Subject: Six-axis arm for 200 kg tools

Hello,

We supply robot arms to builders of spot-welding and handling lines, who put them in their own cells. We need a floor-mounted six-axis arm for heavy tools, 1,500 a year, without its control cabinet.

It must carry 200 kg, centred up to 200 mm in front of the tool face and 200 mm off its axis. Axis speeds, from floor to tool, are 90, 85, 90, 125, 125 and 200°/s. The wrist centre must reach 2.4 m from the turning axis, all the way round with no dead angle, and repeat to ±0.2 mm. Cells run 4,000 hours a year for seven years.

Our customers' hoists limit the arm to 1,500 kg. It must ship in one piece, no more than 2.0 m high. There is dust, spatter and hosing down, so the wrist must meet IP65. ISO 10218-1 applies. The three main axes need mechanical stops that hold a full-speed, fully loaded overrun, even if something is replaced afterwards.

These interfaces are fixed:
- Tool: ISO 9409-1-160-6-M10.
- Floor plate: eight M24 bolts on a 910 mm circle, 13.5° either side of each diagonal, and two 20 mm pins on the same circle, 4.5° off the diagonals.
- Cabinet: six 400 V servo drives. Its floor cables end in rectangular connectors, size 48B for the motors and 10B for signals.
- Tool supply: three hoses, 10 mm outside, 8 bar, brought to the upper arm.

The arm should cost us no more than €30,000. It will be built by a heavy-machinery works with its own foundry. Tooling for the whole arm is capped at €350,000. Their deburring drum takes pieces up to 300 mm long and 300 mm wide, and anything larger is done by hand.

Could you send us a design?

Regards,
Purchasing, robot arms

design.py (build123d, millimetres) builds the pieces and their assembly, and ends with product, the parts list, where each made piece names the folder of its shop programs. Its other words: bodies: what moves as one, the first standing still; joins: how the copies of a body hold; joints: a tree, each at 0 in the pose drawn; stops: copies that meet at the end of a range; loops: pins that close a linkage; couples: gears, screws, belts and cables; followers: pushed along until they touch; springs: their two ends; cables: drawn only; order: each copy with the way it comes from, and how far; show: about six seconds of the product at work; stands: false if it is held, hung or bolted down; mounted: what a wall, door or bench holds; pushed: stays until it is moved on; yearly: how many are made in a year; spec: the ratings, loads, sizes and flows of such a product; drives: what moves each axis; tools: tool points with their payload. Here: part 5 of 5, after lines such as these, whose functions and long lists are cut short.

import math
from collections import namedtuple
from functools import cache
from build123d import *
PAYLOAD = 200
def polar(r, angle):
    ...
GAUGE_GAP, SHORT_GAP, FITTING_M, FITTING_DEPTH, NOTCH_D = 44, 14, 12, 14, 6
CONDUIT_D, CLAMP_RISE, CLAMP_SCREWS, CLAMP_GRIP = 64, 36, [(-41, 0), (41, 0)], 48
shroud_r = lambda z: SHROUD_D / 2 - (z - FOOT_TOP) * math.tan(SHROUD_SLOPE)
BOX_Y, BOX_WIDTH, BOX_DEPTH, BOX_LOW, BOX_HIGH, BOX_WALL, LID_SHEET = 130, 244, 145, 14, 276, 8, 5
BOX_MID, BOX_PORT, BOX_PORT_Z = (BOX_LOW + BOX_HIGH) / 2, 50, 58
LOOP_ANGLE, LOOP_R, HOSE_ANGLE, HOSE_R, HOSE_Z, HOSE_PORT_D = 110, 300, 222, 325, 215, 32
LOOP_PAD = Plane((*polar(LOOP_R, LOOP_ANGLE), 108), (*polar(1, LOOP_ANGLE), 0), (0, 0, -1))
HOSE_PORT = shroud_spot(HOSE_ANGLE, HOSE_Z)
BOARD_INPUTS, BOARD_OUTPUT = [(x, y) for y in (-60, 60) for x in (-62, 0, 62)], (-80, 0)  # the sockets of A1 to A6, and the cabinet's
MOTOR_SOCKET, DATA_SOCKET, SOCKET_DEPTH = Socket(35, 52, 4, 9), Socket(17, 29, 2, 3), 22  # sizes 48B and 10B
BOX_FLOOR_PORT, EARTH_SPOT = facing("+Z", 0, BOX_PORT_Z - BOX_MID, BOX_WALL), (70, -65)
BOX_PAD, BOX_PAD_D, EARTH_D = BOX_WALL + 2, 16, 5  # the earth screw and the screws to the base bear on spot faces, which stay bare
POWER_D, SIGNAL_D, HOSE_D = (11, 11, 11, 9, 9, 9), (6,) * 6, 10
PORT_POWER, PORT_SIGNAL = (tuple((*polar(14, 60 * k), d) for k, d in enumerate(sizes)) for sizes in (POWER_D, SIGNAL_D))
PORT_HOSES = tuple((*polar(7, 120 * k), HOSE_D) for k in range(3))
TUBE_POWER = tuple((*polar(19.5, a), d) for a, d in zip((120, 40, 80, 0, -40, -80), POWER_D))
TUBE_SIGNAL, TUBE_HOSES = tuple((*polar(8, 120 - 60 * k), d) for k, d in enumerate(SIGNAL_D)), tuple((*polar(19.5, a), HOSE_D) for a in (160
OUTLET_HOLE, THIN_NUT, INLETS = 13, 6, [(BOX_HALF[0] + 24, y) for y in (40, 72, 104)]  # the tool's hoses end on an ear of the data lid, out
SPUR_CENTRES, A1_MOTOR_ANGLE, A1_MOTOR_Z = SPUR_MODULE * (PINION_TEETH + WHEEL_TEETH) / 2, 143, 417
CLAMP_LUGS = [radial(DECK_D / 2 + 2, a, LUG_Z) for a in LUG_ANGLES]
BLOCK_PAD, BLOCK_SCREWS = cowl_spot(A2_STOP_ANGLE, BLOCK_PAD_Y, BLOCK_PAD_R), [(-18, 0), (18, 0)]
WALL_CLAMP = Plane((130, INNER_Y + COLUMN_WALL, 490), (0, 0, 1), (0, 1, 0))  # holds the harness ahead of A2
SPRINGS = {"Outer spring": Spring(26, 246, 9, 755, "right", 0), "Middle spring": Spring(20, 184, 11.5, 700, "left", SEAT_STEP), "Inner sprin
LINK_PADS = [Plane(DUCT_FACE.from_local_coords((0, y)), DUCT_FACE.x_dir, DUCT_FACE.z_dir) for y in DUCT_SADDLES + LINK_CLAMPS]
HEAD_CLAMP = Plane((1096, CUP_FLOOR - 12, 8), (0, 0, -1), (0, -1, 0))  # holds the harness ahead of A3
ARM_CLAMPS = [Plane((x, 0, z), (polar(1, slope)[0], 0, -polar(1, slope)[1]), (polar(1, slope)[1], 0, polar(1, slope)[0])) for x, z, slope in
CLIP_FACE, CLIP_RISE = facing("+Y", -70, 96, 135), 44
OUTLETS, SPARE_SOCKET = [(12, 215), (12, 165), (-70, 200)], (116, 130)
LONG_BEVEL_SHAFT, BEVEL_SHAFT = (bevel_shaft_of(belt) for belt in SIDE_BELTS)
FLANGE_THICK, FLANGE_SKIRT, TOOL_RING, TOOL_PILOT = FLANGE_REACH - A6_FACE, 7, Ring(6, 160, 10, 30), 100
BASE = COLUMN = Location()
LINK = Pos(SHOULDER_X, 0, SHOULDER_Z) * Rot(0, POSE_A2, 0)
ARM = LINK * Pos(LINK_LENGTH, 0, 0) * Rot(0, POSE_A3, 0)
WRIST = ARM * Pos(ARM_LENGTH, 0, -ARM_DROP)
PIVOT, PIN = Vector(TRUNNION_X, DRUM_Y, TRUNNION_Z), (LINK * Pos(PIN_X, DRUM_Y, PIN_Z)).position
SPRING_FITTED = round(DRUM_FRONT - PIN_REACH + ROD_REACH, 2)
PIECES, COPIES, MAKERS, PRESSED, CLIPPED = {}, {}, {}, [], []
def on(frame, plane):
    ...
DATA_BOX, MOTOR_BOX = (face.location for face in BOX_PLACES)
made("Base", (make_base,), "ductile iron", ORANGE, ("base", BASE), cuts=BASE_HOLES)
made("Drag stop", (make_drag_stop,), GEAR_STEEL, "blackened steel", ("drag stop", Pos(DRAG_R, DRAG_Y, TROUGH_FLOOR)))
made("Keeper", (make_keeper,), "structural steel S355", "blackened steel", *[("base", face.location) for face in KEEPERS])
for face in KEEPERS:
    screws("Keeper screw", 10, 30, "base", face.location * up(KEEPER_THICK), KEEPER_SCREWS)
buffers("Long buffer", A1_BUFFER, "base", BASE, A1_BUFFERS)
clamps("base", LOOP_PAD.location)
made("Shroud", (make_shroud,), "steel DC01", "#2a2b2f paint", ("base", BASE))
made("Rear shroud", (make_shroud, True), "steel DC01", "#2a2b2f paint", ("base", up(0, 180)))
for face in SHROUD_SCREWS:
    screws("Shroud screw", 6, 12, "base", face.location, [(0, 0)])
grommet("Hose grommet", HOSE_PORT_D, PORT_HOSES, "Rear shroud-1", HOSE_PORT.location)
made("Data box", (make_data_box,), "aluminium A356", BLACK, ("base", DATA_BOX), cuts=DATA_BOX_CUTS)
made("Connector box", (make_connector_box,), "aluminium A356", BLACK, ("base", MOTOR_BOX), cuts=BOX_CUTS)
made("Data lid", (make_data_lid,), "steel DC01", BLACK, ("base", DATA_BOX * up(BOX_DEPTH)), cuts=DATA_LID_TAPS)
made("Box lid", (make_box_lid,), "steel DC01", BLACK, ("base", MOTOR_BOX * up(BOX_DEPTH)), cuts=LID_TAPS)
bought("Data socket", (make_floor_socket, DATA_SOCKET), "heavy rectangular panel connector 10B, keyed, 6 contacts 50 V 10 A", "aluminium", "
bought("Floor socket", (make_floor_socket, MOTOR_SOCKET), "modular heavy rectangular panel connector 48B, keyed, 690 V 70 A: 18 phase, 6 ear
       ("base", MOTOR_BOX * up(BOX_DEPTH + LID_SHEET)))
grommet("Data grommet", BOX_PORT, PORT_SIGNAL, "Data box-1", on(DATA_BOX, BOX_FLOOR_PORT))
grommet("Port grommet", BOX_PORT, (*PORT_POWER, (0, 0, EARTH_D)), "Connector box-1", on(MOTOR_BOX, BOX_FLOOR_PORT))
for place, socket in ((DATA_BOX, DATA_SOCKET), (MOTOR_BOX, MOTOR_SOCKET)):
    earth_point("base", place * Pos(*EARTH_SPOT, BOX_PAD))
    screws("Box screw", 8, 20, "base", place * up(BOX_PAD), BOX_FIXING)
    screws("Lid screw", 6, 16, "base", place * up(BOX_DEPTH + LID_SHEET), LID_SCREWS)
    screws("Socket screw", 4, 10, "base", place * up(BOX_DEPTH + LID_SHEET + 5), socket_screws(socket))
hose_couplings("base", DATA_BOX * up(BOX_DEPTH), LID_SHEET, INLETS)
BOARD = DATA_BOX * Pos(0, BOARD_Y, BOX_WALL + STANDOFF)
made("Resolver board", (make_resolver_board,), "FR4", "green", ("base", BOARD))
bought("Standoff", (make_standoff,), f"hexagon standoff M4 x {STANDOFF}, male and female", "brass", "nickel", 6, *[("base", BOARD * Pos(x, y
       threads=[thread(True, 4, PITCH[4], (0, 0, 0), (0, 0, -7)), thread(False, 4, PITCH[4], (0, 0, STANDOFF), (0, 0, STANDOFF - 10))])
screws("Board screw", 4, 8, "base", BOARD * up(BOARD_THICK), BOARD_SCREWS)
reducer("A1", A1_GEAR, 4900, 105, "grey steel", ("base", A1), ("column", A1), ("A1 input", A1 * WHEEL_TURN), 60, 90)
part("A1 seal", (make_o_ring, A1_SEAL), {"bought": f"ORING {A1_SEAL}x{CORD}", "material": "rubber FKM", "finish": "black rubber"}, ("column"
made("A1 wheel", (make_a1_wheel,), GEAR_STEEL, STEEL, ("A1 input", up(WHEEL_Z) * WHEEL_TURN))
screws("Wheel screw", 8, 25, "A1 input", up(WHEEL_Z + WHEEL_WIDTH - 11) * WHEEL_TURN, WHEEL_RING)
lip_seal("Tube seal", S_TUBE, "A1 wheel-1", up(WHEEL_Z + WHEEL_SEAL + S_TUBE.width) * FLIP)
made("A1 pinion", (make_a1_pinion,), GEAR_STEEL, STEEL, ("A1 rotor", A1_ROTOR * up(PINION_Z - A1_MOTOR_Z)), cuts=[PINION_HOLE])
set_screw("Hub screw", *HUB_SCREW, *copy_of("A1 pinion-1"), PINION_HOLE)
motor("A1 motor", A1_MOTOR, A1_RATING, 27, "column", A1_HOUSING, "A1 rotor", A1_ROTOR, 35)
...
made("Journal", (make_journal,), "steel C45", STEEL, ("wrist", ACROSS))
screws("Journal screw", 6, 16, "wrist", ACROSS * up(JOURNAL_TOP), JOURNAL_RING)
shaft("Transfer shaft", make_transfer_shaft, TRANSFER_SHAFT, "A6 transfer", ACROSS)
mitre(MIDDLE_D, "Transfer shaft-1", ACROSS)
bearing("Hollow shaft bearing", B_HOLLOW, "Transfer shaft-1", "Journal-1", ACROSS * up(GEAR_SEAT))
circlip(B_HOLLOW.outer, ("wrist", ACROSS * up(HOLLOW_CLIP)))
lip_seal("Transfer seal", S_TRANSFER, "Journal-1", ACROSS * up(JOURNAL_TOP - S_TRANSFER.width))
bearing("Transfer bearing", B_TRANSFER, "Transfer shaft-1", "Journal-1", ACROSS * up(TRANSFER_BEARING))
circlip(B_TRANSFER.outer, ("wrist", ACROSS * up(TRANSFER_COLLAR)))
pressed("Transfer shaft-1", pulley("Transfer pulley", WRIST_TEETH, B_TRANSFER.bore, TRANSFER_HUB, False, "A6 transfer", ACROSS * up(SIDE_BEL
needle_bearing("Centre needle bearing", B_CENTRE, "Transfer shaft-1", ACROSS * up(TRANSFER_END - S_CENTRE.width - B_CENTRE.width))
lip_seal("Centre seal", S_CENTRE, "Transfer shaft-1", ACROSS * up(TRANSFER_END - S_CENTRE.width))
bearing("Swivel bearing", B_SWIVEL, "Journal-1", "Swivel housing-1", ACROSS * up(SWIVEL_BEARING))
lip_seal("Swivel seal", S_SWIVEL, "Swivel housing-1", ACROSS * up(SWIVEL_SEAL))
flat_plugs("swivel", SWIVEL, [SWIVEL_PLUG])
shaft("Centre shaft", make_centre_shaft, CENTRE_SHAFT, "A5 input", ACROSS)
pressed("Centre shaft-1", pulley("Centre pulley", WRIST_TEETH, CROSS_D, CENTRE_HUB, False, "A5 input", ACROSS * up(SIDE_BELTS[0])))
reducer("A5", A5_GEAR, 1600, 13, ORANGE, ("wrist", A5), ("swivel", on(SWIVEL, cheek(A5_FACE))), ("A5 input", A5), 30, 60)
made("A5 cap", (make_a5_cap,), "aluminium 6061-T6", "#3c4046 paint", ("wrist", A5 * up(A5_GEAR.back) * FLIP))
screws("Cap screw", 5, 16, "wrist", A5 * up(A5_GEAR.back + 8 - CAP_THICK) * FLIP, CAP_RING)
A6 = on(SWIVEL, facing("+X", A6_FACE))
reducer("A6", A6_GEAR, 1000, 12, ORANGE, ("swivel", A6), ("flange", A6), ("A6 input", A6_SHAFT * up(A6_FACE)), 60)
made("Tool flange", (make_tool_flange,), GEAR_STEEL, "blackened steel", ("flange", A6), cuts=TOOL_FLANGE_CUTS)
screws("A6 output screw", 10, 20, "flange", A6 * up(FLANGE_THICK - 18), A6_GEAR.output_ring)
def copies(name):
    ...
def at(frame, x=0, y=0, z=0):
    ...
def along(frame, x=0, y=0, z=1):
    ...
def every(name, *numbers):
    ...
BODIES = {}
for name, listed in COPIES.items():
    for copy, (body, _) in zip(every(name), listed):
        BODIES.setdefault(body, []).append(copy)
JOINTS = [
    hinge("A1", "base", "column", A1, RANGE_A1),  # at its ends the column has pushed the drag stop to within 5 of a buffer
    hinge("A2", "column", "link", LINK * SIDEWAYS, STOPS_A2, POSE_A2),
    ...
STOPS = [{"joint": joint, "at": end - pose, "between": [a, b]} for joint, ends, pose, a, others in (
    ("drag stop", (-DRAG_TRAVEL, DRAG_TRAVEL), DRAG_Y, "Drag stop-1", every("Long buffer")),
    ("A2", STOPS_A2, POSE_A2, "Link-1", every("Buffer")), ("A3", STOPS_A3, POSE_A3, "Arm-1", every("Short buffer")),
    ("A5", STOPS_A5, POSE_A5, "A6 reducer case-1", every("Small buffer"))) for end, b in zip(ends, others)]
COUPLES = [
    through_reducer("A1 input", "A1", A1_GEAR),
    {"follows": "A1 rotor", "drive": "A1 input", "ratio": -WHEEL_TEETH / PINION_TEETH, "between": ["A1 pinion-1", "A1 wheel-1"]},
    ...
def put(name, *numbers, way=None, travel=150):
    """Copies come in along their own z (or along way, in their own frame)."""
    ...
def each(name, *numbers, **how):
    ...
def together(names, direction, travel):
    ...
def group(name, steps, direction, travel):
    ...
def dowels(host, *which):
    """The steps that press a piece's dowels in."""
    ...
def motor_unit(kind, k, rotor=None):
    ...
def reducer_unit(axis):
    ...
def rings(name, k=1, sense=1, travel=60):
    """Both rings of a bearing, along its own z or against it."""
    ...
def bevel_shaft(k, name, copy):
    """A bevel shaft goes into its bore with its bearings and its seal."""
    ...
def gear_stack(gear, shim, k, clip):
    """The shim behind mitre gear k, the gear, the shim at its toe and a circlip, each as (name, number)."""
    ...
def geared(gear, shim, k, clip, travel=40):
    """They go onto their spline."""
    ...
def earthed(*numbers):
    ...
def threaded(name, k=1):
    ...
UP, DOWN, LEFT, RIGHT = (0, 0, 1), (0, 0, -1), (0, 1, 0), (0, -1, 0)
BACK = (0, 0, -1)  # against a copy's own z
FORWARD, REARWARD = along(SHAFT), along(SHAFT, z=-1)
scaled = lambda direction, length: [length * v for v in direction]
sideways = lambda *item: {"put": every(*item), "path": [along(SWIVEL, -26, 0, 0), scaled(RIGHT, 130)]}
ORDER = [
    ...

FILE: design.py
    *group("A1 drive", [together(motor_unit("A1 motor", 1), UP, 100), put("A1 pinion", way=BACK, travel=80), put("Hub screw", travel=28)], UP, 650), put("A1 motor screw", travel=400),
    put("Gauge cartridge", 1, travel=60), put("Connector box"), put("Data box"), put("Box screw", travel=200), put("Port grommet"), put("Data grommet"),
    *earthed(1, 2), put("Standoff"), put("Resolver board"), put("Board screw"), put("Box lid"),
    *group("data lid", [put("Data lid"), put("Hose coupling", 1, 2, 3), put("Bulkhead nut", 1, 2, 3, way=BACK, travel=20)], along(DATA_BOX), 100),
    put("Lid screw"), put("Floor socket"), put("Data socket"), put("Socket screw"),
    together(reducer_unit("A2"), RIGHT, 200), put("A2 flange screw"),
    together(every("Stop band"), (0.5, 0, 0.87), 100), *each("Band screw", travel=40), put("Fork washer"), put("Fork screw"), *each("Screw plug", 1, 2, 3, 4, 5, travel=20),
    {"group": "counterbalance", "steps": [
        put("Drum"), *dowels("Drum"), *[step for k in (1, 2) for step in (put("Trunnion", k, travel=50), put("Trunnion screw", *range(4 * k - 3, 4 * k + 1), travel=50), rings("Pivot bearing", k))],
        put("Front plate"), put("Guide bush", travel=80), put("Front plate screw"),
        *group("spring guide", [put("Spring seat"), put("Guide tube", travel=40)], along(ROD_AXIS, z=-1), 600), *[put(name, way=BACK, travel=600) for name in SPRINGS],
        *group("rod and plate", [put("Rod"), put("Spring plate", way=BACK), put("Rod nut", way=BACK)], along(ROD_AXIS, z=-1), 800),
        put("Rear plate"), put("Rear plate screw"), put("Rod eye", way=(1, 0, 0), travel=80), put("Eye lock screw", travel=20), rings("Pivot bearing", 3)]},
    {"put": ["@counterbalance"], "path": [scaled(RIGHT, 35), scaled(UP, 500)]}, put("Pivot bracket"), put("Bracket screw", travel=120), put("Sealing cap", 1),
    {"group": "link", "steps": [put("Link"), *dowels("Link"), *each("Short buffer", travel=20), put("Gauge cartridge", 3, travel=160)]},
    {"put": ["@link"], "path": [scaled(RIGHT, 9), [800, 0, 0]]}, put("A2 output screw", travel=350),
    together(every("Pin spacer"), DOWN, 100), put("Crank pin", travel=200), put("Pin lock screw", travel=40), put("Drum cover"), put("Jack hole screw"),
    *group("stop block", [put("Stop block"), *each("Buffer", travel=20), put("Gauge cartridge", 2, travel=90)], along(BLOCK_PAD.location), 80), put("Block screw", travel=80),
    put("Motor flange", travel=300), put("Motor flange screw", travel=300), together(motor_unit("Main motor", 1), LEFT, 350), put("Main motor screw", 1, 2, 3, 4, travel=300),
    *group("arm", [put("Arm"), *dowels("Arm"), together(reducer_unit("A3"), RIGHT, 350), put("A3 flange screw")], LEFT, 300), put("A3 output screw", travel=200), *earthed(3),
    together(motor_unit("Main motor", 2), LEFT, 150), put("Main motor screw", 5, 6, 7, 8, travel=260),
    *group("shafts", [
        put("Outer shaft"), put("Middle needle bearing", way=BACK), rings("Guide bearing"), put("Outer shaft circlip", 2, way=BACK, travel=60), put("Outer shaft circlip", 3, travel=100), rings("Rear bearing", 1, -1),
        *group("middle shaft", [put("Middle shaft"), put("Inner needle bearing", 1, way=BACK), put("Inner needle bearing", 2)], REARWARD, 900),
        put("Wide shaft circlip", 2, travel=50)], REARWARD, 950),
    put("Rear circlip", 1, travel=100), rings("Front bearing", travel=130), put("Outer shaft circlip", 4, travel=120),
    put("Outer shaft pulley", way=BACK), put("Outer shaft circlip", 1, way=BACK), put("Middle shaft pulley", way=BACK), put("Wide shaft circlip", 1, way=BACK),
    put("Inner shaft", way=BACK, travel=1000), put("Coupling", travel=60), put("Wide coupling", travel=100),
    *[step for axis, k in (("A4", 1), ("A5", 2)) for step in (
        *group(f"{axis} drive", [together(motor_unit("Wrist motor", k), REARWARD, 100), *[together(every(*item), FORWARD, 80) for item in ((f"{axis} motor pulley",), ("End washer", k), ("End screw", k))]], REARWARD, 160),
        threaded("Rear belt", k))],
    together(motor_unit("Wrist motor", 3, "A6 motor rotor-1"), REARWARD, 100), put("Wrist motor screw", travel=260), put("Sealing cap", 2, travel=20),

    *group("wrist", [
        put("Wrist body"), *dowels("Wrist body"), *each("Small buffer", travel=14), *each("Screw plug", 6, 7, travel=20), put("Nose shim", way=BACK, travel=180),
        *group("stubs", [
            put("Wrist adapter"), *dowels("Wrist adapter"), rings("Stub bearing"), put("Large circlip"), put("Stub seal"),
            *group("A5 stub", [put("A5 stub"), put("Inner needle bearing", 3, way=BACK), put("Inner seal")], REARWARD, 120),
            *geared("Wide mitre gear", "Wide shim", 1, ("Wide shaft circlip", 3)),
            *group("A6 stub", [put("A6 stub"), put("Thrust bearing", travel=160),
                               *geared("Mitre gear", "Shim", 1, ("Shaft circlip", 1), 80), rings("Nose bearing", travel=20)], FORWARD, 160)], REARWARD, 200),
        put("Root screw", travel=60), together(reducer_unit("A4"), REARWARD, 200), put("A4 output screw", travel=220),
        *group("carrier", [
            put("Bearing carrier"), put("Carrier seal", way=BACK, travel=60), *bevel_shaft(1, "Long bevel shaft", 1), *bevel_shaft(2, "Bevel shaft", 1),
            *[step for k in (1, 2) for step in (*geared("Mitre gear", "Shim", k + 1, ("Shaft circlip", 2 * k)), put("Cross pulley", k), put("Shaft circlip", 2 * k + 1))]], RIGHT, 160),
        put("Carrier screw"),
        *group("swivel", [
            put("Swivel housing"), *dowels("Swivel housing", 1), put("Screw plug", 8, travel=20), *bevel_shaft(3, "Bevel shaft", 2),
            *[sideways(*item) for item in gear_stack("Mitre gear", "Shim", 4, ("Shaft circlip", 6))],
            rings("Swivel bearing"), put("Swivel seal"), together(reducer_unit("A6"), along(A6), 100), put("A6 flange screw"),
            *group("tool flange", [put("Tool flange"), *dowels("Tool flange")], along(A6), 60), put("A6 output screw")], along(WRIST, 1, 0, -0.4), 300),
        *group("journal", [
            put("Journal"), rings("Hollow shaft bearing", travel=100), put("Journal circlip"),
            *group("transfer shaft", [put("Transfer shaft"), put("Centre needle bearing"), put("Centre seal"), rings("Transfer bearing", sense=-1, travel=100), put("Transfer circlip", 1, way=BACK)], RIGHT, 120),
            put("Rear circlip", 2), put("Transfer seal"), *geared("Wide mitre gear", "Wide shim", 2, ("Wide shaft circlip", 4)), put("Transfer pulley"), put("Transfer circlip", 2)], RIGHT, 160),
        put("Journal screw"), threaded("A6 belt"), *dowels("Swivel housing", 0),
        put("Centre shaft", way=BACK, travel=300), together(reducer_unit("A5"), LEFT, 120), put("Shaft circlip", 7, way=BACK), put("A5 output screw"), put("A5 flange screw"), put("A5 cap"), put("Cap screw"),
        put("Centre pulley"), put("Shaft circlip", 8), threaded("A5 belt"),
        *[step for axis in ("A6", "A5") for step in (together([f"{axis} roller hub-1", f"{axis} roller-1"], RIGHT, 80), put(f"{axis} roller screw"))],
        put("Side cover"), put("Side cover screw")], FORWARD, 200),
    *[{"put": every("A4 flange screw", 3 * k + 1, 3 * k + 2, 3 * k + 3), "path": [scaled(FORWARD, 93), along(A4, *polar(120, 45 + 90 * k), 0)]} for k in range(4)],
    *[{"put": every("Main power plug", k + 1), "path": [along(COPIES["Main power plug"][k][1], z=28), scaled(way, 350)]} for k, way in enumerate((UP, LEFT))],
    put("Main power plug", 3, travel=16), *each("Power plug", travel=16), *each("Signal plug", travel=16), put("Gauge cartridge", 4, travel=60), *each("Short gauge cartridge", travel=20),
    *[step for k in (2, 3, 5, 6, 7, 8, 9) for step in (put("Conduit clamp", k, travel=140), put("Clamp screw", 2 * k - 1, 2 * k, travel=140))], put("Cable clip", travel=20),
    put("Duct saddle"), put("Duct", way=BACK), put("Duct screw"), put("Rear cover"), put("Rear cover screw"),
    put("Interface plate", way=(0, 1, 0)), put("Interface screw"), put("Hose coupling", 4, 5, 6), put("Bulkhead nut", 4, 5, 6, way=BACK, travel=20), put("Dummy plug", travel=20),
]
JOINS = [[a, b, "press"] for a, b in PRESSED] + [[a, b, "snap"] for a, b in CLIPPED]

# Electrics. The cabinet is left out; its floor cables end at the two sockets behind the base, which differ in size.
#   600 V DC bus, cabinet's six drives -> motor socket (+y box, 70 A a contact) -> one 6-core power cable to each motor: 3 phases and earth, 22 A rated
#     and 55 A peak on A1 to A3 (4 mm2, plugs M40 for 70 A), 8 A and 20 A on A4 to A6 (1.5 mm2, plugs M23 for 30 A). Each of the 36 cores has its own contact.
#   24 V 6 A, cabinet's brake output -> the two other cores of each power cable -> that motor's spring brake, 1 A each.
#   24 V 0.75 A, cabinet -> data socket (-y box) -> data cable -> resolver board, which has an exciter and a converter for each resolver; one signal cable
#     from its inputs J1 to J6 to the resolver and winding sensor of A1 to A6; positions go back by RS-422 in the data cable.
#   Earth: each socket's earth contact -> a screw of its own in its box, which is bolted to the base on bare faces; each motor, and through its flange the casting
#     that carries it, by the earth core of its power cable; the link by a 6 mm2 lead from the motor socket's second earth contact, which runs in the harness.
#     Conduit covers the cables all through the link. Nothing live crosses the wrist.
#   Fuses and overload trips are in the cabinet's drives; the board has its own fuse.
#   The stop buttons, on pendant and cabinet, open the contactors of the bus and of the brake output.
def way_point(body, frame, point, direction):
    return body, Vector(at(frame, *point)), Vector(along(frame, *direction)).normalized()


def beside(route, u, v, start=0):
    """The route of one cable of a bundle, which keeps its place in the bundle from point to point. At the point start, u lies toward +x."""
    def moved(points):
        side, last = Vector(1, 0, 0), points[0][2]
        side = (side - last * side.dot(last)).normalized()
        for body, point, direction in points:
            side, last = side - (last + direction) * (side.dot(direction) / (1 + last.dot(direction))), direction
            yield body, point + side * u + direction.cross(side) * v, direction
    return [*moved(route[start::-1])][:0:-1] + [*moved(route[start:])]


def cable(d, finish, route):
    return {"d": d, "finish": finish, "through": [[body, list(point), list(direction)] for body, point, direction in route]}


def into_plug(name, k):
    return way_point(*COPIES[name][k], (0, 0, MAKERS[name][1].length), DOWN)


on_base, on_column, on_link, on_arm = ((lambda point, direction, body=body, frame=frame: way_point(body, frame, point, direction))
                                       for body, frame in (("base", BASE), ("column", COLUMN), ("link", LINK), ("arm", ARM)))
through_clamp = lambda body, place, sense: way_point(body, place, (0, 0, CLAMP_RISE), (0, sense, 0))
round_deck = lambda angle, r, z: on_column((*polar(r, angle), z), (*polar(1, angle - 90), 0))
round_base = lambda angle, r, z, inward=0: on_base((*polar(r, angle), z), (*polar(1, angle - 90 - inward), 0))
in_box = lambda place, point, direction: way_point("base", place, point, direction)

A1_LOOP = [through_clamp("base", LOOP_PAD.location, 1), round_base(55, 300, 62), round_base(0, 295, 50, 3), round_base(-60, 275, 42, 6), round_base(-120, 235, 40, 14), round_base(-175, 175, 42, 35),
           on_base((-60, 45, 75), (0.8, -0.3, 0.5))]
THROUGH_A1 = [on_base((0, 0, 185), UP), on_column((0, 0, A1_MOTOR_Z - 25), UP), on_column((0, 0, A1_MOTOR_Z + 10), UP)]
PAST_A2 = [through_clamp("column", WALL_CLAMP.location, 1), on_column((290, -36, 468), (1, -0.6, 0)), on_column((388, -190, 476), (0.25, -1, 0.2)), on_link((-95, -284, 28), (0.65, 0, -0.76)),
           on_link((40, -282, -30), (1, 0, -0.15)), on_link((160, -280, -45), (1, 0, -0.05))]
IN_LINK = [on_link((600, -266, -40), (1, 0, 0.08))]
# The conduit leaves the link's cup along A3 and swings with the arm; its arch, 0.8 m from clamp to clamp, rides over the rim all round
OVER_A3 = [on_link((1040, -263, 8), (1, 0, 0)), through_clamp("link", on(LINK, HEAD_CLAMP), 1), on_link((1245, -350, 0), (0.35, -0.9, -0.2)), on_arm((45, -425, 100), (0.55, 0.1, 0.8)),
           on_arm((150, -280, 185), (0.35, 0.93, 0.1)), through_clamp("arm", on(ARM, ARM_CLAMPS[0]), 1), on_arm((195, 55, 158), (-0.25, 1, 0.05))]
BEHIND_A3 = [on_arm((90, 135, 150), (-1, 0.15, -0.1)), *[way_point("arm", on(ARM, CLIP_FACE), (x, 0, CLIP_RISE), (-1, 0, 0)) for x in (10, -10)]]


def up_the_base(u, v, beyond=()):
    return beside([*A1_LOOP, *THROUGH_A1, *beyond], u, v, len(A1_LOOP))


def motor_cable(k, power):
    """To the motor of axis k + 1."""
    place, (du, dv, d), (u, v, _), s = (MOTOR_BOX, PORT_POWER[k], TUBE_POWER[k], 0) if power else (DATA_BOX, PORT_SIGNAL[k], TUBE_SIGNAL[k], 1)
    if power:
        route = [in_box(place, (16 * (-1) ** k, 16 * (k - 2.5), BOX_DEPTH + LID_SHEET - SOCKET_DEPTH), DOWN)]
    else:
        x, y = BOARD_INPUTS[k]
        route = [way_point("base", BOARD, (x, y, 12), UP), in_box(place, (0.6 * x, 0.5 * y - 25, 85 + 0.3 * y), (-x / 80, -1, y / 300))]
    route += [in_box(place, (du, BOX_PORT_Z - BOX_MID + dv, z), DOWN) for z in (20, -50)]
    route += [] if power else [on_base((-290 + du, 30, 60 + dv), (0.15, 1, 0))]
    route += up_the_base(u, v, PAST_A2 + IN_LINK + OVER_A3 + BEHIND_A3 if k > 1 else [])
    route += [
        [on_column((-150 - 20 * s, -40 + 4 * s, 520 + 40 * s), (-1, 0, 0.3)), on_column((-335 + 45 * s, 0, 570 + 80 * s), (-0.1, 1, 0.2)), on_column((-285 + 30 * s, 52 - 12 * s, 595 + 80 * s), (1, 0, 0.15))],
        [on_column((110, 70 + 16 * s, 485), (1, 0.6, 0)), on_column((245, 140 + 22 * s, 580), (0, 0.2 * s, 1))],
        [on_arm((-172, 160 + 40 * s, -45), DOWN), on_arm((-143, 189 + 60 * s, -90 - 12 * s), (1, 1 + 0.7 * s, 0))],
        [on_arm((-190, 125 - 10 * s, 120 + 4 * s), (-1, -0.35, 0))],
        [on_arm((-135 + 14 * s, 150, 20), (0, 0, -1)), on_arm((-150 + 14 * s, 128, -150), (-0.3, -0.1, -1))],
        [on_arm((-150 + 14 * s, 135, 40), (-0.2, 0, -1))]][k]
    plug = ("Signal plug", k) if not power else ("Main power plug", k) if k < 3 else ("Power plug", k - 3)
    return cable(d, "black rubber" if power else "#55585c rubber", route + [into_plug(*plug)])


TOOL_CONDUIT = [
    on_column((-368, 205, 428), (0, 1, 0)), on_column((-368, 262, 428), (0.1, 1, 0)), on_column((-285, 420, 412), (0.8, 0.55, -0.05)), through_clamp("column", CLAMP_LUGS[1].location, 1),
    round_deck(62, 495, 402), round_deck(28, 508, 402), through_clamp("column", CLAMP_LUGS[0].location, 1), on_column((385, -345, 435), (-0.35, -0.8, 0.45)),
    on_link((-40, -415, 45), (0.62, 0, -0.78)), *[through_clamp("link", on(LINK, LINK_PADS[k]), -1) for k in (3, 1, 0, 2)],
    on_link((1165, -425, -15), (0.85, -0.15, -0.5)), on_arm((140, -425, 115), (0.8, 0.2, 0.55)), on_arm((280, -290, 175), (0.45, 0.87, -0.1)),
    through_clamp("arm", on(ARM, ARM_CLAMPS[1]), 1), on_arm((318, 60, 115), (0, 1, 0))]


COIL_FOOT = 274


def supply_hose(k):
    """One of the three grey hoses for the tool's air and water, from the shop's supply; it is coiled round the shroud for shipping."""
    height = lambda angle: COIL_FOOT + (HOSE_D + 1) * (k + 3 * min(max((angle - 30) / 130, 0), 1))
    route = [round_base(a, shroud_r(height(a)) + 44, height(a)) for a in range(392, -121, -32)]
    x, y = INLETS[k]
    route += [in_box(DATA_BOX, (x + 84, y, BOX_DEPTH + 50), UP), in_box(DATA_BOX, (x + 42, y, BOX_DEPTH + 95), (-1, 0, 0)), way_point(*COPIES["Hose coupling"][k], (0, 0, 48), DOWN)]
    return cable(HOSE_D, "#8e9092 plastic", route)


def tool_hose(k):
    """From its coupling beside the data box through the shroud, up the middle of A1 and along the outer conduit, to the interface plate."""
    (x, y), (du, dv, _) = OUTLETS[k], PORT_HOSES[k]
    route = [way_point(*COPIES["Hose coupling"][k], (0, 0, 2 - FITTING_DEPTH), DOWN), *[way_point("base", HOSE_PORT.location, (du, dv, z), DOWN) for z in (14, -12)]]
    route += [on_base((*polar(HOSE_R + dv, HOSE_ANGLE + du / 6), z), DOWN) for z in (165, 120)] + [round_base(185, 255 + du, 66 + dv), round_base(145, 275 + du, 66 + dv, -10)]
    route += up_the_base(*TUBE_HOSES[k][:2])
    route += beside([on_column((-100, -38, 470), (-1, 0, -0.1)), on_column((-290, 10, 435), (-0.75, 0.65, 0))] + TOOL_CONDUIT, 1.7 * du, 1.7 * dv)
    route += [on_arm((345 + 16 * k, 150 + y / 2, 60 - 0.4 * x), (0.3, 0.5, -0.8)), way_point(*COPIES["Hose coupling"][3 + k], (0, 0, 48), DOWN)]
    return cable(HOSE_D, "#8e9092 plastic", route)


EARTH_COLOUR = "#8fa81c plastic"
into_tag = lambda k: way_point(*COPIES["Earth tag"][k], (-21, 0, 3.5), (1, 0, 0))


def earth_lead(k, place):
    """From a floor socket's earth contact to the box's own screw."""
    return cable(EARTH_D, EARTH_COLOUR, [in_box(place, (0, -24, BOX_DEPTH + LID_SHEET - SOCKET_DEPTH), DOWN), in_box(place, (30, EARTH_SPOT[1], 50), DOWN),
                                        into_tag(k)])


def link_earth_lead():
    """In the middle of the harness, which it leaves by a break-out behind the clamp in the link's head."""
    route = [in_box(MOTOR_BOX, (0, 48, BOX_DEPTH + LID_SHEET - SOCKET_DEPTH), DOWN), *[in_box(MOTOR_BOX, (0, BOX_PORT_Z - BOX_MID, z), DOWN) for z in (20, -50)]]
    return cable(EARTH_D, EARTH_COLOUR, route + up_the_base(0, 0, PAST_A2 + IN_LINK + OVER_A3[:2]) + [into_tag(2)])

CABLES = [
    *[motor_cable(k, power) for power in (True, False) for k in range(6)],
    cable(7, "#55585c rubber", [in_box(DATA_BOX, (0, 15, BOX_DEPTH + LID_SHEET - SOCKET_DEPTH), DOWN), way_point("base", BOARD, (*BOARD_OUTPUT, 12), DOWN)]),
    *[cable(60, "black plastic", route) for route in (A1_LOOP, PAST_A2 + IN_LINK + OVER_A3)], cable(CONDUIT_D, "black plastic", TOOL_CONDUIT),
    *[hose(k) for hose in (supply_hose, tool_hose) for k in range(3)], earth_lead(0, DATA_BOX), earth_lead(1, MOTOR_BOX), link_earth_lead(),
]


if __name__ == "__main__":
    assembly = Compound(children=[
        *copies("Base"),  # Base
        *copies("Dowel"),  # Dowel
        *copies("Drag stop"),  # Drag stop
        *copies("Keeper"),  # Keeper
        *copies("Keeper screw"),  # Keeper screw
        *copies("Long buffer"),  # Long buffer
        *copies("Conduit clamp"),  # Conduit clamp
        *copies("Clamp screw"),  # Clamp screw
        *copies("Shroud"),  # Shroud
        *copies("Rear shroud"),  # Rear shroud
        *copies("Shroud screw"),  # Shroud screw
        *copies("Hose grommet"),  # Hose grommet
        *copies("Data box"),  # Data box
        *copies("Connector box"),  # Connector box
        *copies("Data lid"),  # Data lid
        *copies("Box lid"),  # Box lid
        *copies("Data socket"),  # Data socket
        *copies("Floor socket"),  # Floor socket
        *copies("Data grommet"),  # Data grommet
        *copies("Port grommet"),  # Port grommet
        *copies("Toothed washer"),  # Toothed washer
        *copies("Earth tag"),  # Earth tag
        *copies("Earth screw"),  # Earth screw
        *copies("Box screw"),  # Box screw
        *copies("Lid screw"),  # Lid screw
        *copies("Socket screw"),  # Socket screw
        *copies("Hose coupling"),  # Hose coupling
        *copies("Bulkhead nut"),  # Bulkhead nut
        *copies("Resolver board"),  # Resolver board
        *copies("Standoff"),  # Standoff
        *copies("Board screw"),  # Board screw
        *copies("A1 reducer case"),  # A1 reducer case
        *copies("A1 reducer output"),  # A1 reducer output
        *copies("A1 reducer input"),  # A1 reducer input
        *copies("A1 reducer bearing"),  # A1 reducer bearing
        *copies("A1 reducer seal"),  # A1 reducer seal
        *copies("A1 flange screw"),  # A1 flange screw
        *copies("A1 output screw"),  # A1 output screw
        *copies("A1 seal"),  # A1 seal
        *copies("A1 wheel"),  # A1 wheel
        *copies("Wheel screw"),  # Wheel screw
        *copies("Tube seal"),  # Tube seal
        *copies("A1 pinion"),  # A1 pinion
        *copies("Hub screw"),  # Hub screw
        *copies("A1 motor housing"),  # A1 motor housing
        *copies("A1 motor stator"),  # A1 motor stator
        *copies("A1 motor brake"),  # A1 motor brake
        *copies("A1 motor resolver"),  # A1 motor resolver
        *copies("A1 motor rotor"),  # A1 motor rotor
        *copies("Main power plug"),  # Main power plug
        *copies("Signal plug"),  # Signal plug
        *copies("A1 motor screw"),  # A1 motor screw
        *copies("Column"),  # Column
        *copies("Cable tube"),  # Cable tube
        *copies("Harness grommet"),  # Harness grommet
        *copies("Tube grommet"),  # Tube grommet
        *copies("Rear cover"),  # Rear cover
        *copies("Rear cover screw"),  # Rear cover screw
        *copies("Stop band"),  # Stop band
        *copies("Band screw"),  # Band screw
        *copies("Stop block"),  # Stop block
        *copies("Block screw"),  # Block screw
        *copies("Buffer"),  # Buffer
        *copies("Fork washer"),  # Fork washer
        *copies("Fork screw"),  # Fork screw
        *copies("Screw plug"),  # Screw plug
        *copies("Gauge cartridge"),  # Gauge cartridge
        *copies("A2 reducer case"),  # A2 reducer case
        *copies("A2 reducer output"),  # A2 reducer output
        *copies("A2 reducer input"),  # A2 reducer input
        *copies("A2 reducer bearing"),  # A2 reducer bearing
        *copies("A2 reducer seal"),  # A2 reducer seal
        *copies("A2 flange screw"),  # A2 flange screw
        *copies("A2 output screw"),  # A2 output screw
        *copies("Motor flange"),  # Motor flange
        *copies("Motor flange screw"),  # Motor flange screw
        *copies("Main motor housing"),  # Main motor housing
        *copies("Main motor stator"),  # Main motor stator
        *copies("Main motor brake"),  # Main motor brake
        *copies("Main motor resolver"),  # Main motor resolver
        *copies("Main motor rotor"),  # Main motor rotor
        *copies("Main motor screw"),  # Main motor screw
        *copies("Link"),  # Link
        *copies("Duct saddle"),  # Duct saddle
        *copies("Duct"),  # Duct
        *copies("Duct screw"),  # Duct screw
        *copies("Short buffer"),  # Short buffer
        *copies("Drum"),  # Drum
        *copies("Front plate"),  # Front plate
        *copies("Rear plate"),  # Rear plate
        *copies("Front plate screw"),  # Front plate screw
        *copies("Rear plate screw"),  # Rear plate screw
        *copies("Drum cover"),  # Drum cover
        *copies("Jack hole screw"),  # Jack hole screw
        *copies("Guide bush"),  # Guide bush
        *copies("Trunnion"),  # Trunnion
        *copies("Trunnion screw"),  # Trunnion screw
        *copies("Spring seat"),  # Spring seat
        *copies("Guide tube"),  # Guide tube
        *copies("Outer spring"),  # Outer spring
        *copies("Middle spring"),  # Middle spring
        *copies("Inner spring"),  # Inner spring
        *copies("Rod"),  # Rod
        *copies("Spring plate"),  # Spring plate
        *copies("Rod nut"),  # Rod nut
        *copies("Rod eye"),  # Rod eye
        *copies("Eye lock screw"),  # Eye lock screw
        *copies("Crank pin"),  # Crank pin
        *copies("Pin spacer"),  # Pin spacer
        *copies("Pin lock screw"),  # Pin lock screw
        *copies("Pivot bracket"),  # Pivot bracket
        *copies("Pivot bearing inner ring"),  # Pivot bearing inner ring
        *copies("Pivot bearing outer ring"),  # Pivot bearing outer ring
        *copies("Bracket screw"),  # Bracket screw
        *copies("Sealing cap"),  # Sealing cap
        *copies("A3 reducer case"),  # A3 reducer case
        *copies("A3 reducer output"),  # A3 reducer output
        *copies("A3 reducer input"),  # A3 reducer input
        *copies("A3 reducer bearing"),  # A3 reducer bearing
        *copies("A3 reducer seal"),  # A3 reducer seal
        *copies("A3 flange screw"),  # A3 flange screw
        *copies("A3 output screw"),  # A3 output screw
        *copies("Arm"),  # Arm
        *copies("Cable clip"),  # Cable clip
        *copies("Interface plate"),  # Interface plate
        *copies("Interface screw"),  # Interface screw
        *copies("Dummy plug"),  # Dummy plug
        *copies("Wrist motor housing"),  # Wrist motor housing
        *copies("Wrist motor stator"),  # Wrist motor stator
        *copies("Wrist motor brake"),  # Wrist motor brake
        *copies("Wrist motor resolver"),  # Wrist motor resolver
        *copies("Wrist motor rotor"),  # Wrist motor rotor
        *copies("Power plug"),  # Power plug
        *copies("Wrist motor screw"),  # Wrist motor screw
        *copies("A6 motor rotor"),  # A6 motor rotor
        *copies("A4 motor pulley"),  # A4 motor pulley
        *copies("End washer"),  # End washer
        *copies("End screw"),  # End screw
        *copies("Rear belt"),  # Rear belt
        *copies("A5 motor pulley"),  # A5 motor pulley
        *copies("Outer shaft"),  # Outer shaft
        *copies("Outer shaft circlip"),  # Outer shaft circlip
        *copies("Middle shaft"),  # Middle shaft
        *copies("Wide shaft circlip"),  # Wide shaft circlip
        *copies("Inner shaft"),  # Inner shaft
        *copies("Outer shaft pulley"),  # Outer shaft pulley
        *copies("Middle shaft pulley"),  # Middle shaft pulley
        *copies("Rear bearing inner ring"),  # Rear bearing inner ring
        *copies("Rear bearing outer ring"),  # Rear bearing outer ring
        *copies("Front bearing inner ring"),  # Front bearing inner ring
        *copies("Front bearing outer ring"),  # Front bearing outer ring
        *copies("Rear circlip"),  # Rear circlip
        *copies("Middle needle bearing"),  # Middle needle bearing
        *copies("Guide bearing inner ring"),  # Guide bearing inner ring
        *copies("Guide bearing outer ring"),  # Guide bearing outer ring
        *copies("Inner needle bearing"),  # Inner needle bearing
        *copies("Coupling"),  # Coupling
        *copies("Wide coupling"),  # Wide coupling
        *copies("A4 reducer case"),  # A4 reducer case
        *copies("A4 reducer output"),  # A4 reducer output
        *copies("A4 reducer input"),  # A4 reducer input
        *copies("A4 reducer bearing"),  # A4 reducer bearing
        *copies("A4 reducer seal"),  # A4 reducer seal
        *copies("Short gauge cartridge"),  # Short gauge cartridge
        *copies("A4 flange screw"),  # A4 flange screw
        *copies("A4 output screw"),  # A4 output screw
        *copies("Wrist adapter"),  # Wrist adapter
        *copies("Root screw"),  # Root screw
        *copies("Wrist body"),  # Wrist body
        *copies("Small buffer"),  # Small buffer
        *copies("A5 stub"),  # A5 stub
        *copies("A6 stub"),  # A6 stub
        *copies("Shaft circlip"),  # Shaft circlip
        *copies("Wide mitre gear"),  # Wide mitre gear
        *copies("Wide shim"),  # Wide shim
        *copies("Mitre gear"),  # Mitre gear
        *copies("Shim"),  # Shim
        *copies("Stub bearing inner ring"),  # Stub bearing inner ring
        *copies("Stub bearing outer ring"),  # Stub bearing outer ring
        *copies("Large circlip"),  # Large circlip
        *copies("Stub seal"),  # Stub seal
        *copies("Inner seal"),  # Inner seal
        *copies("Thrust bearing"),  # Thrust bearing
        *copies("Nose bearing inner ring"),  # Nose bearing inner ring
        *copies("Nose bearing outer ring"),  # Nose bearing outer ring
        *copies("Nose shim"),  # Nose shim
        *copies("Bearing carrier"),  # Bearing carrier
        *copies("Carrier seal"),  # Carrier seal
        *copies("Carrier screw"),  # Carrier screw
        *copies("Swivel housing"),  # Swivel housing
        *copies("Long bevel shaft"),  # Long bevel shaft
        *copies("Gear bearing inner ring"),  # Gear bearing inner ring
        *copies("Gear bearing outer ring"),  # Gear bearing outer ring
        *copies("Bevel shaft seal"),  # Bevel shaft seal
        *copies("Bevel shaft bearing inner ring"),  # Bevel shaft bearing inner ring
        *copies("Bevel shaft bearing outer ring"),  # Bevel shaft bearing outer ring
        *copies("Small circlip"),  # Small circlip
        *copies("Bevel shaft"),  # Bevel shaft
        *copies("Cross pulley"),  # Cross pulley
        *copies("A5 belt"),  # A5 belt
        *copies("A5 roller hub"),  # A5 roller hub
        *copies("A5 roller"),  # A5 roller
        *copies("A5 roller screw"),  # A5 roller screw
        *copies("A6 belt"),  # A6 belt
        *copies("A6 roller hub"),  # A6 roller hub
        *copies("A6 roller"),  # A6 roller
        *copies("A6 roller screw"),  # A6 roller screw
        *copies("Side cover"),  # Side cover
        *copies("Side cover screw"),  # Side cover screw
        *copies("Journal"),  # Journal
        *copies("Journal screw"),  # Journal screw
        *copies("Transfer shaft"),  # Transfer shaft
        *copies("Transfer circlip"),  # Transfer circlip
        *copies("Hollow shaft bearing inner ring"),  # Hollow shaft bearing inner ring
        *copies("Hollow shaft bearing outer ring"),  # Hollow shaft bearing outer ring
        *copies("Journal circlip"),  # Journal circlip
        *copies("Transfer seal"),  # Transfer seal
        *copies("Transfer bearing inner ring"),  # Transfer bearing inner ring
        *copies("Transfer bearing outer ring"),  # Transfer bearing outer ring
        *copies("Transfer pulley"),  # Transfer pulley
        *copies("Centre needle bearing"),  # Centre needle bearing
        *copies("Centre seal"),  # Centre seal
        *copies("Swivel bearing inner ring"),  # Swivel bearing inner ring
        *copies("Swivel bearing outer ring"),  # Swivel bearing outer ring
        *copies("Swivel seal"),  # Swivel seal
        *copies("Centre shaft"),  # Centre shaft
        *copies("Centre pulley"),  # Centre pulley
        *copies("A5 reducer case"),  # A5 reducer case
        *copies("A5 reducer output"),  # A5 reducer output
        *copies("A5 reducer input"),  # A5 reducer input
        *copies("A5 reducer bearing"),  # A5 reducer bearing
        *copies("A5 reducer seal"),  # A5 reducer seal
        *copies("A5 flange screw"),  # A5 flange screw
        *copies("A5 output screw"),  # A5 output screw
        *copies("A5 cap"),  # A5 cap
        *copies("Cap screw"),  # Cap screw
        *copies("A6 reducer case"),  # A6 reducer case
        *copies("A6 reducer output"),  # A6 reducer output
        *copies("A6 reducer input"),  # A6 reducer input
        *copies("A6 reducer bearing"),  # A6 reducer bearing
        *copies("A6 reducer seal"),  # A6 reducer seal
        *copies("A6 flange screw"),  # A6 flange screw
        *copies("Tool flange"),  # Tool flange
        *copies("A6 output screw"),  # A6 output screw
    ])

product = {
    "name": "Six-axis heavy-payload robot arm",
    "yearly": 1500,
    "pieces": PIECES,
    "bodies": BODIES,
    "joins": JOINS,
    "joints": JOINTS,
    "loops": [{"between": ["rod", "link"], "at": list(PIN), "axis": [0, 1, 0]}],
    "couples": COUPLES,
    "stops": STOPS,
    "followers": [{"joint": "drag stop", "between": ["Drag stop-1", "Column-1"], "pushed": True}],
    "springs": [{"copy": f"{name}-1", "from": ["rod", at(ROD_AXIS, z=spring.seat)], "to": ["drum", at(ROD_AXIS, z=SPRING_FITTED - spring.seat)]} for name, spring in SPRINGS.items()],
    "drives": [
        {"joint": "A1", "by": ["A1 motor stator-1", "A1 motor rotor-1"], "rated": 4400, "peak": 11000, "speed": 90, "brake": True},
        {"joint": "A2", "by": ["Main motor stator-1", "Main motor rotor-1"], "rated": 5160, "peak": 13400, "speed": 85, "brake": True},
        {"joint": "A3", "by": ["Main motor stator-2", "Main motor rotor-2"], "rated": 4400, "peak": 11000, "speed": 90, "brake": True},
        {"joint": "A4", "by": ["Wrist motor stator-1", "Wrist motor rotor-1"], "rated": 1350, "peak": 3200, "speed": 125, "brake": True},
        {"joint": "A5", "by": ["Wrist motor stator-2", "Wrist motor rotor-2"], "rated": 1300, "peak": 3200, "speed": 125, "brake": True, "with": "A4"},
        {"joint": "A6", "by": ["Wrist motor stator-3", "A6 motor rotor-1"], "rated": 800, "peak": 2000, "speed": 200, "brake": True, "with": "A4"},  # and with A5
    ],
    "tools": [{"on": "Tool flange-1", "at": at(A6, z=FLANGE_THICK), "payload_kg": PAYLOAD}],
    "cables": CABLES,
    "order": ORDER,
    "show": [
        {"move": {"A2": 58, "A3": -62, "A5": -40}, "seconds": 1.4},
        {"move": {"A1": -70, "A2": 92, "A3": -80, "A5": -10}, "seconds": 1.4},
        {"move": {"A6": 180, "A4": 30}, "seconds": 0.9},
        {"move": {"A1": 40, "A2": 65, "A3": -90, "A4": -90, "A5": -120, "A6": -180}, "seconds": 1.7},
        {"move": {"A1": 0, "A2": 0, "A3": 0, "A4": 0, "A5": 0, "A6": 0}, "seconds": 1.6},
    ],
    "stands": False,
    "mounted": ["Base-1"],  # by eight M24 anchors and the locating pins, which belong to the floor
    "spec": {"grams": 1339000, "mates": [["Tool flange-1", "PCD 160"]]},
}
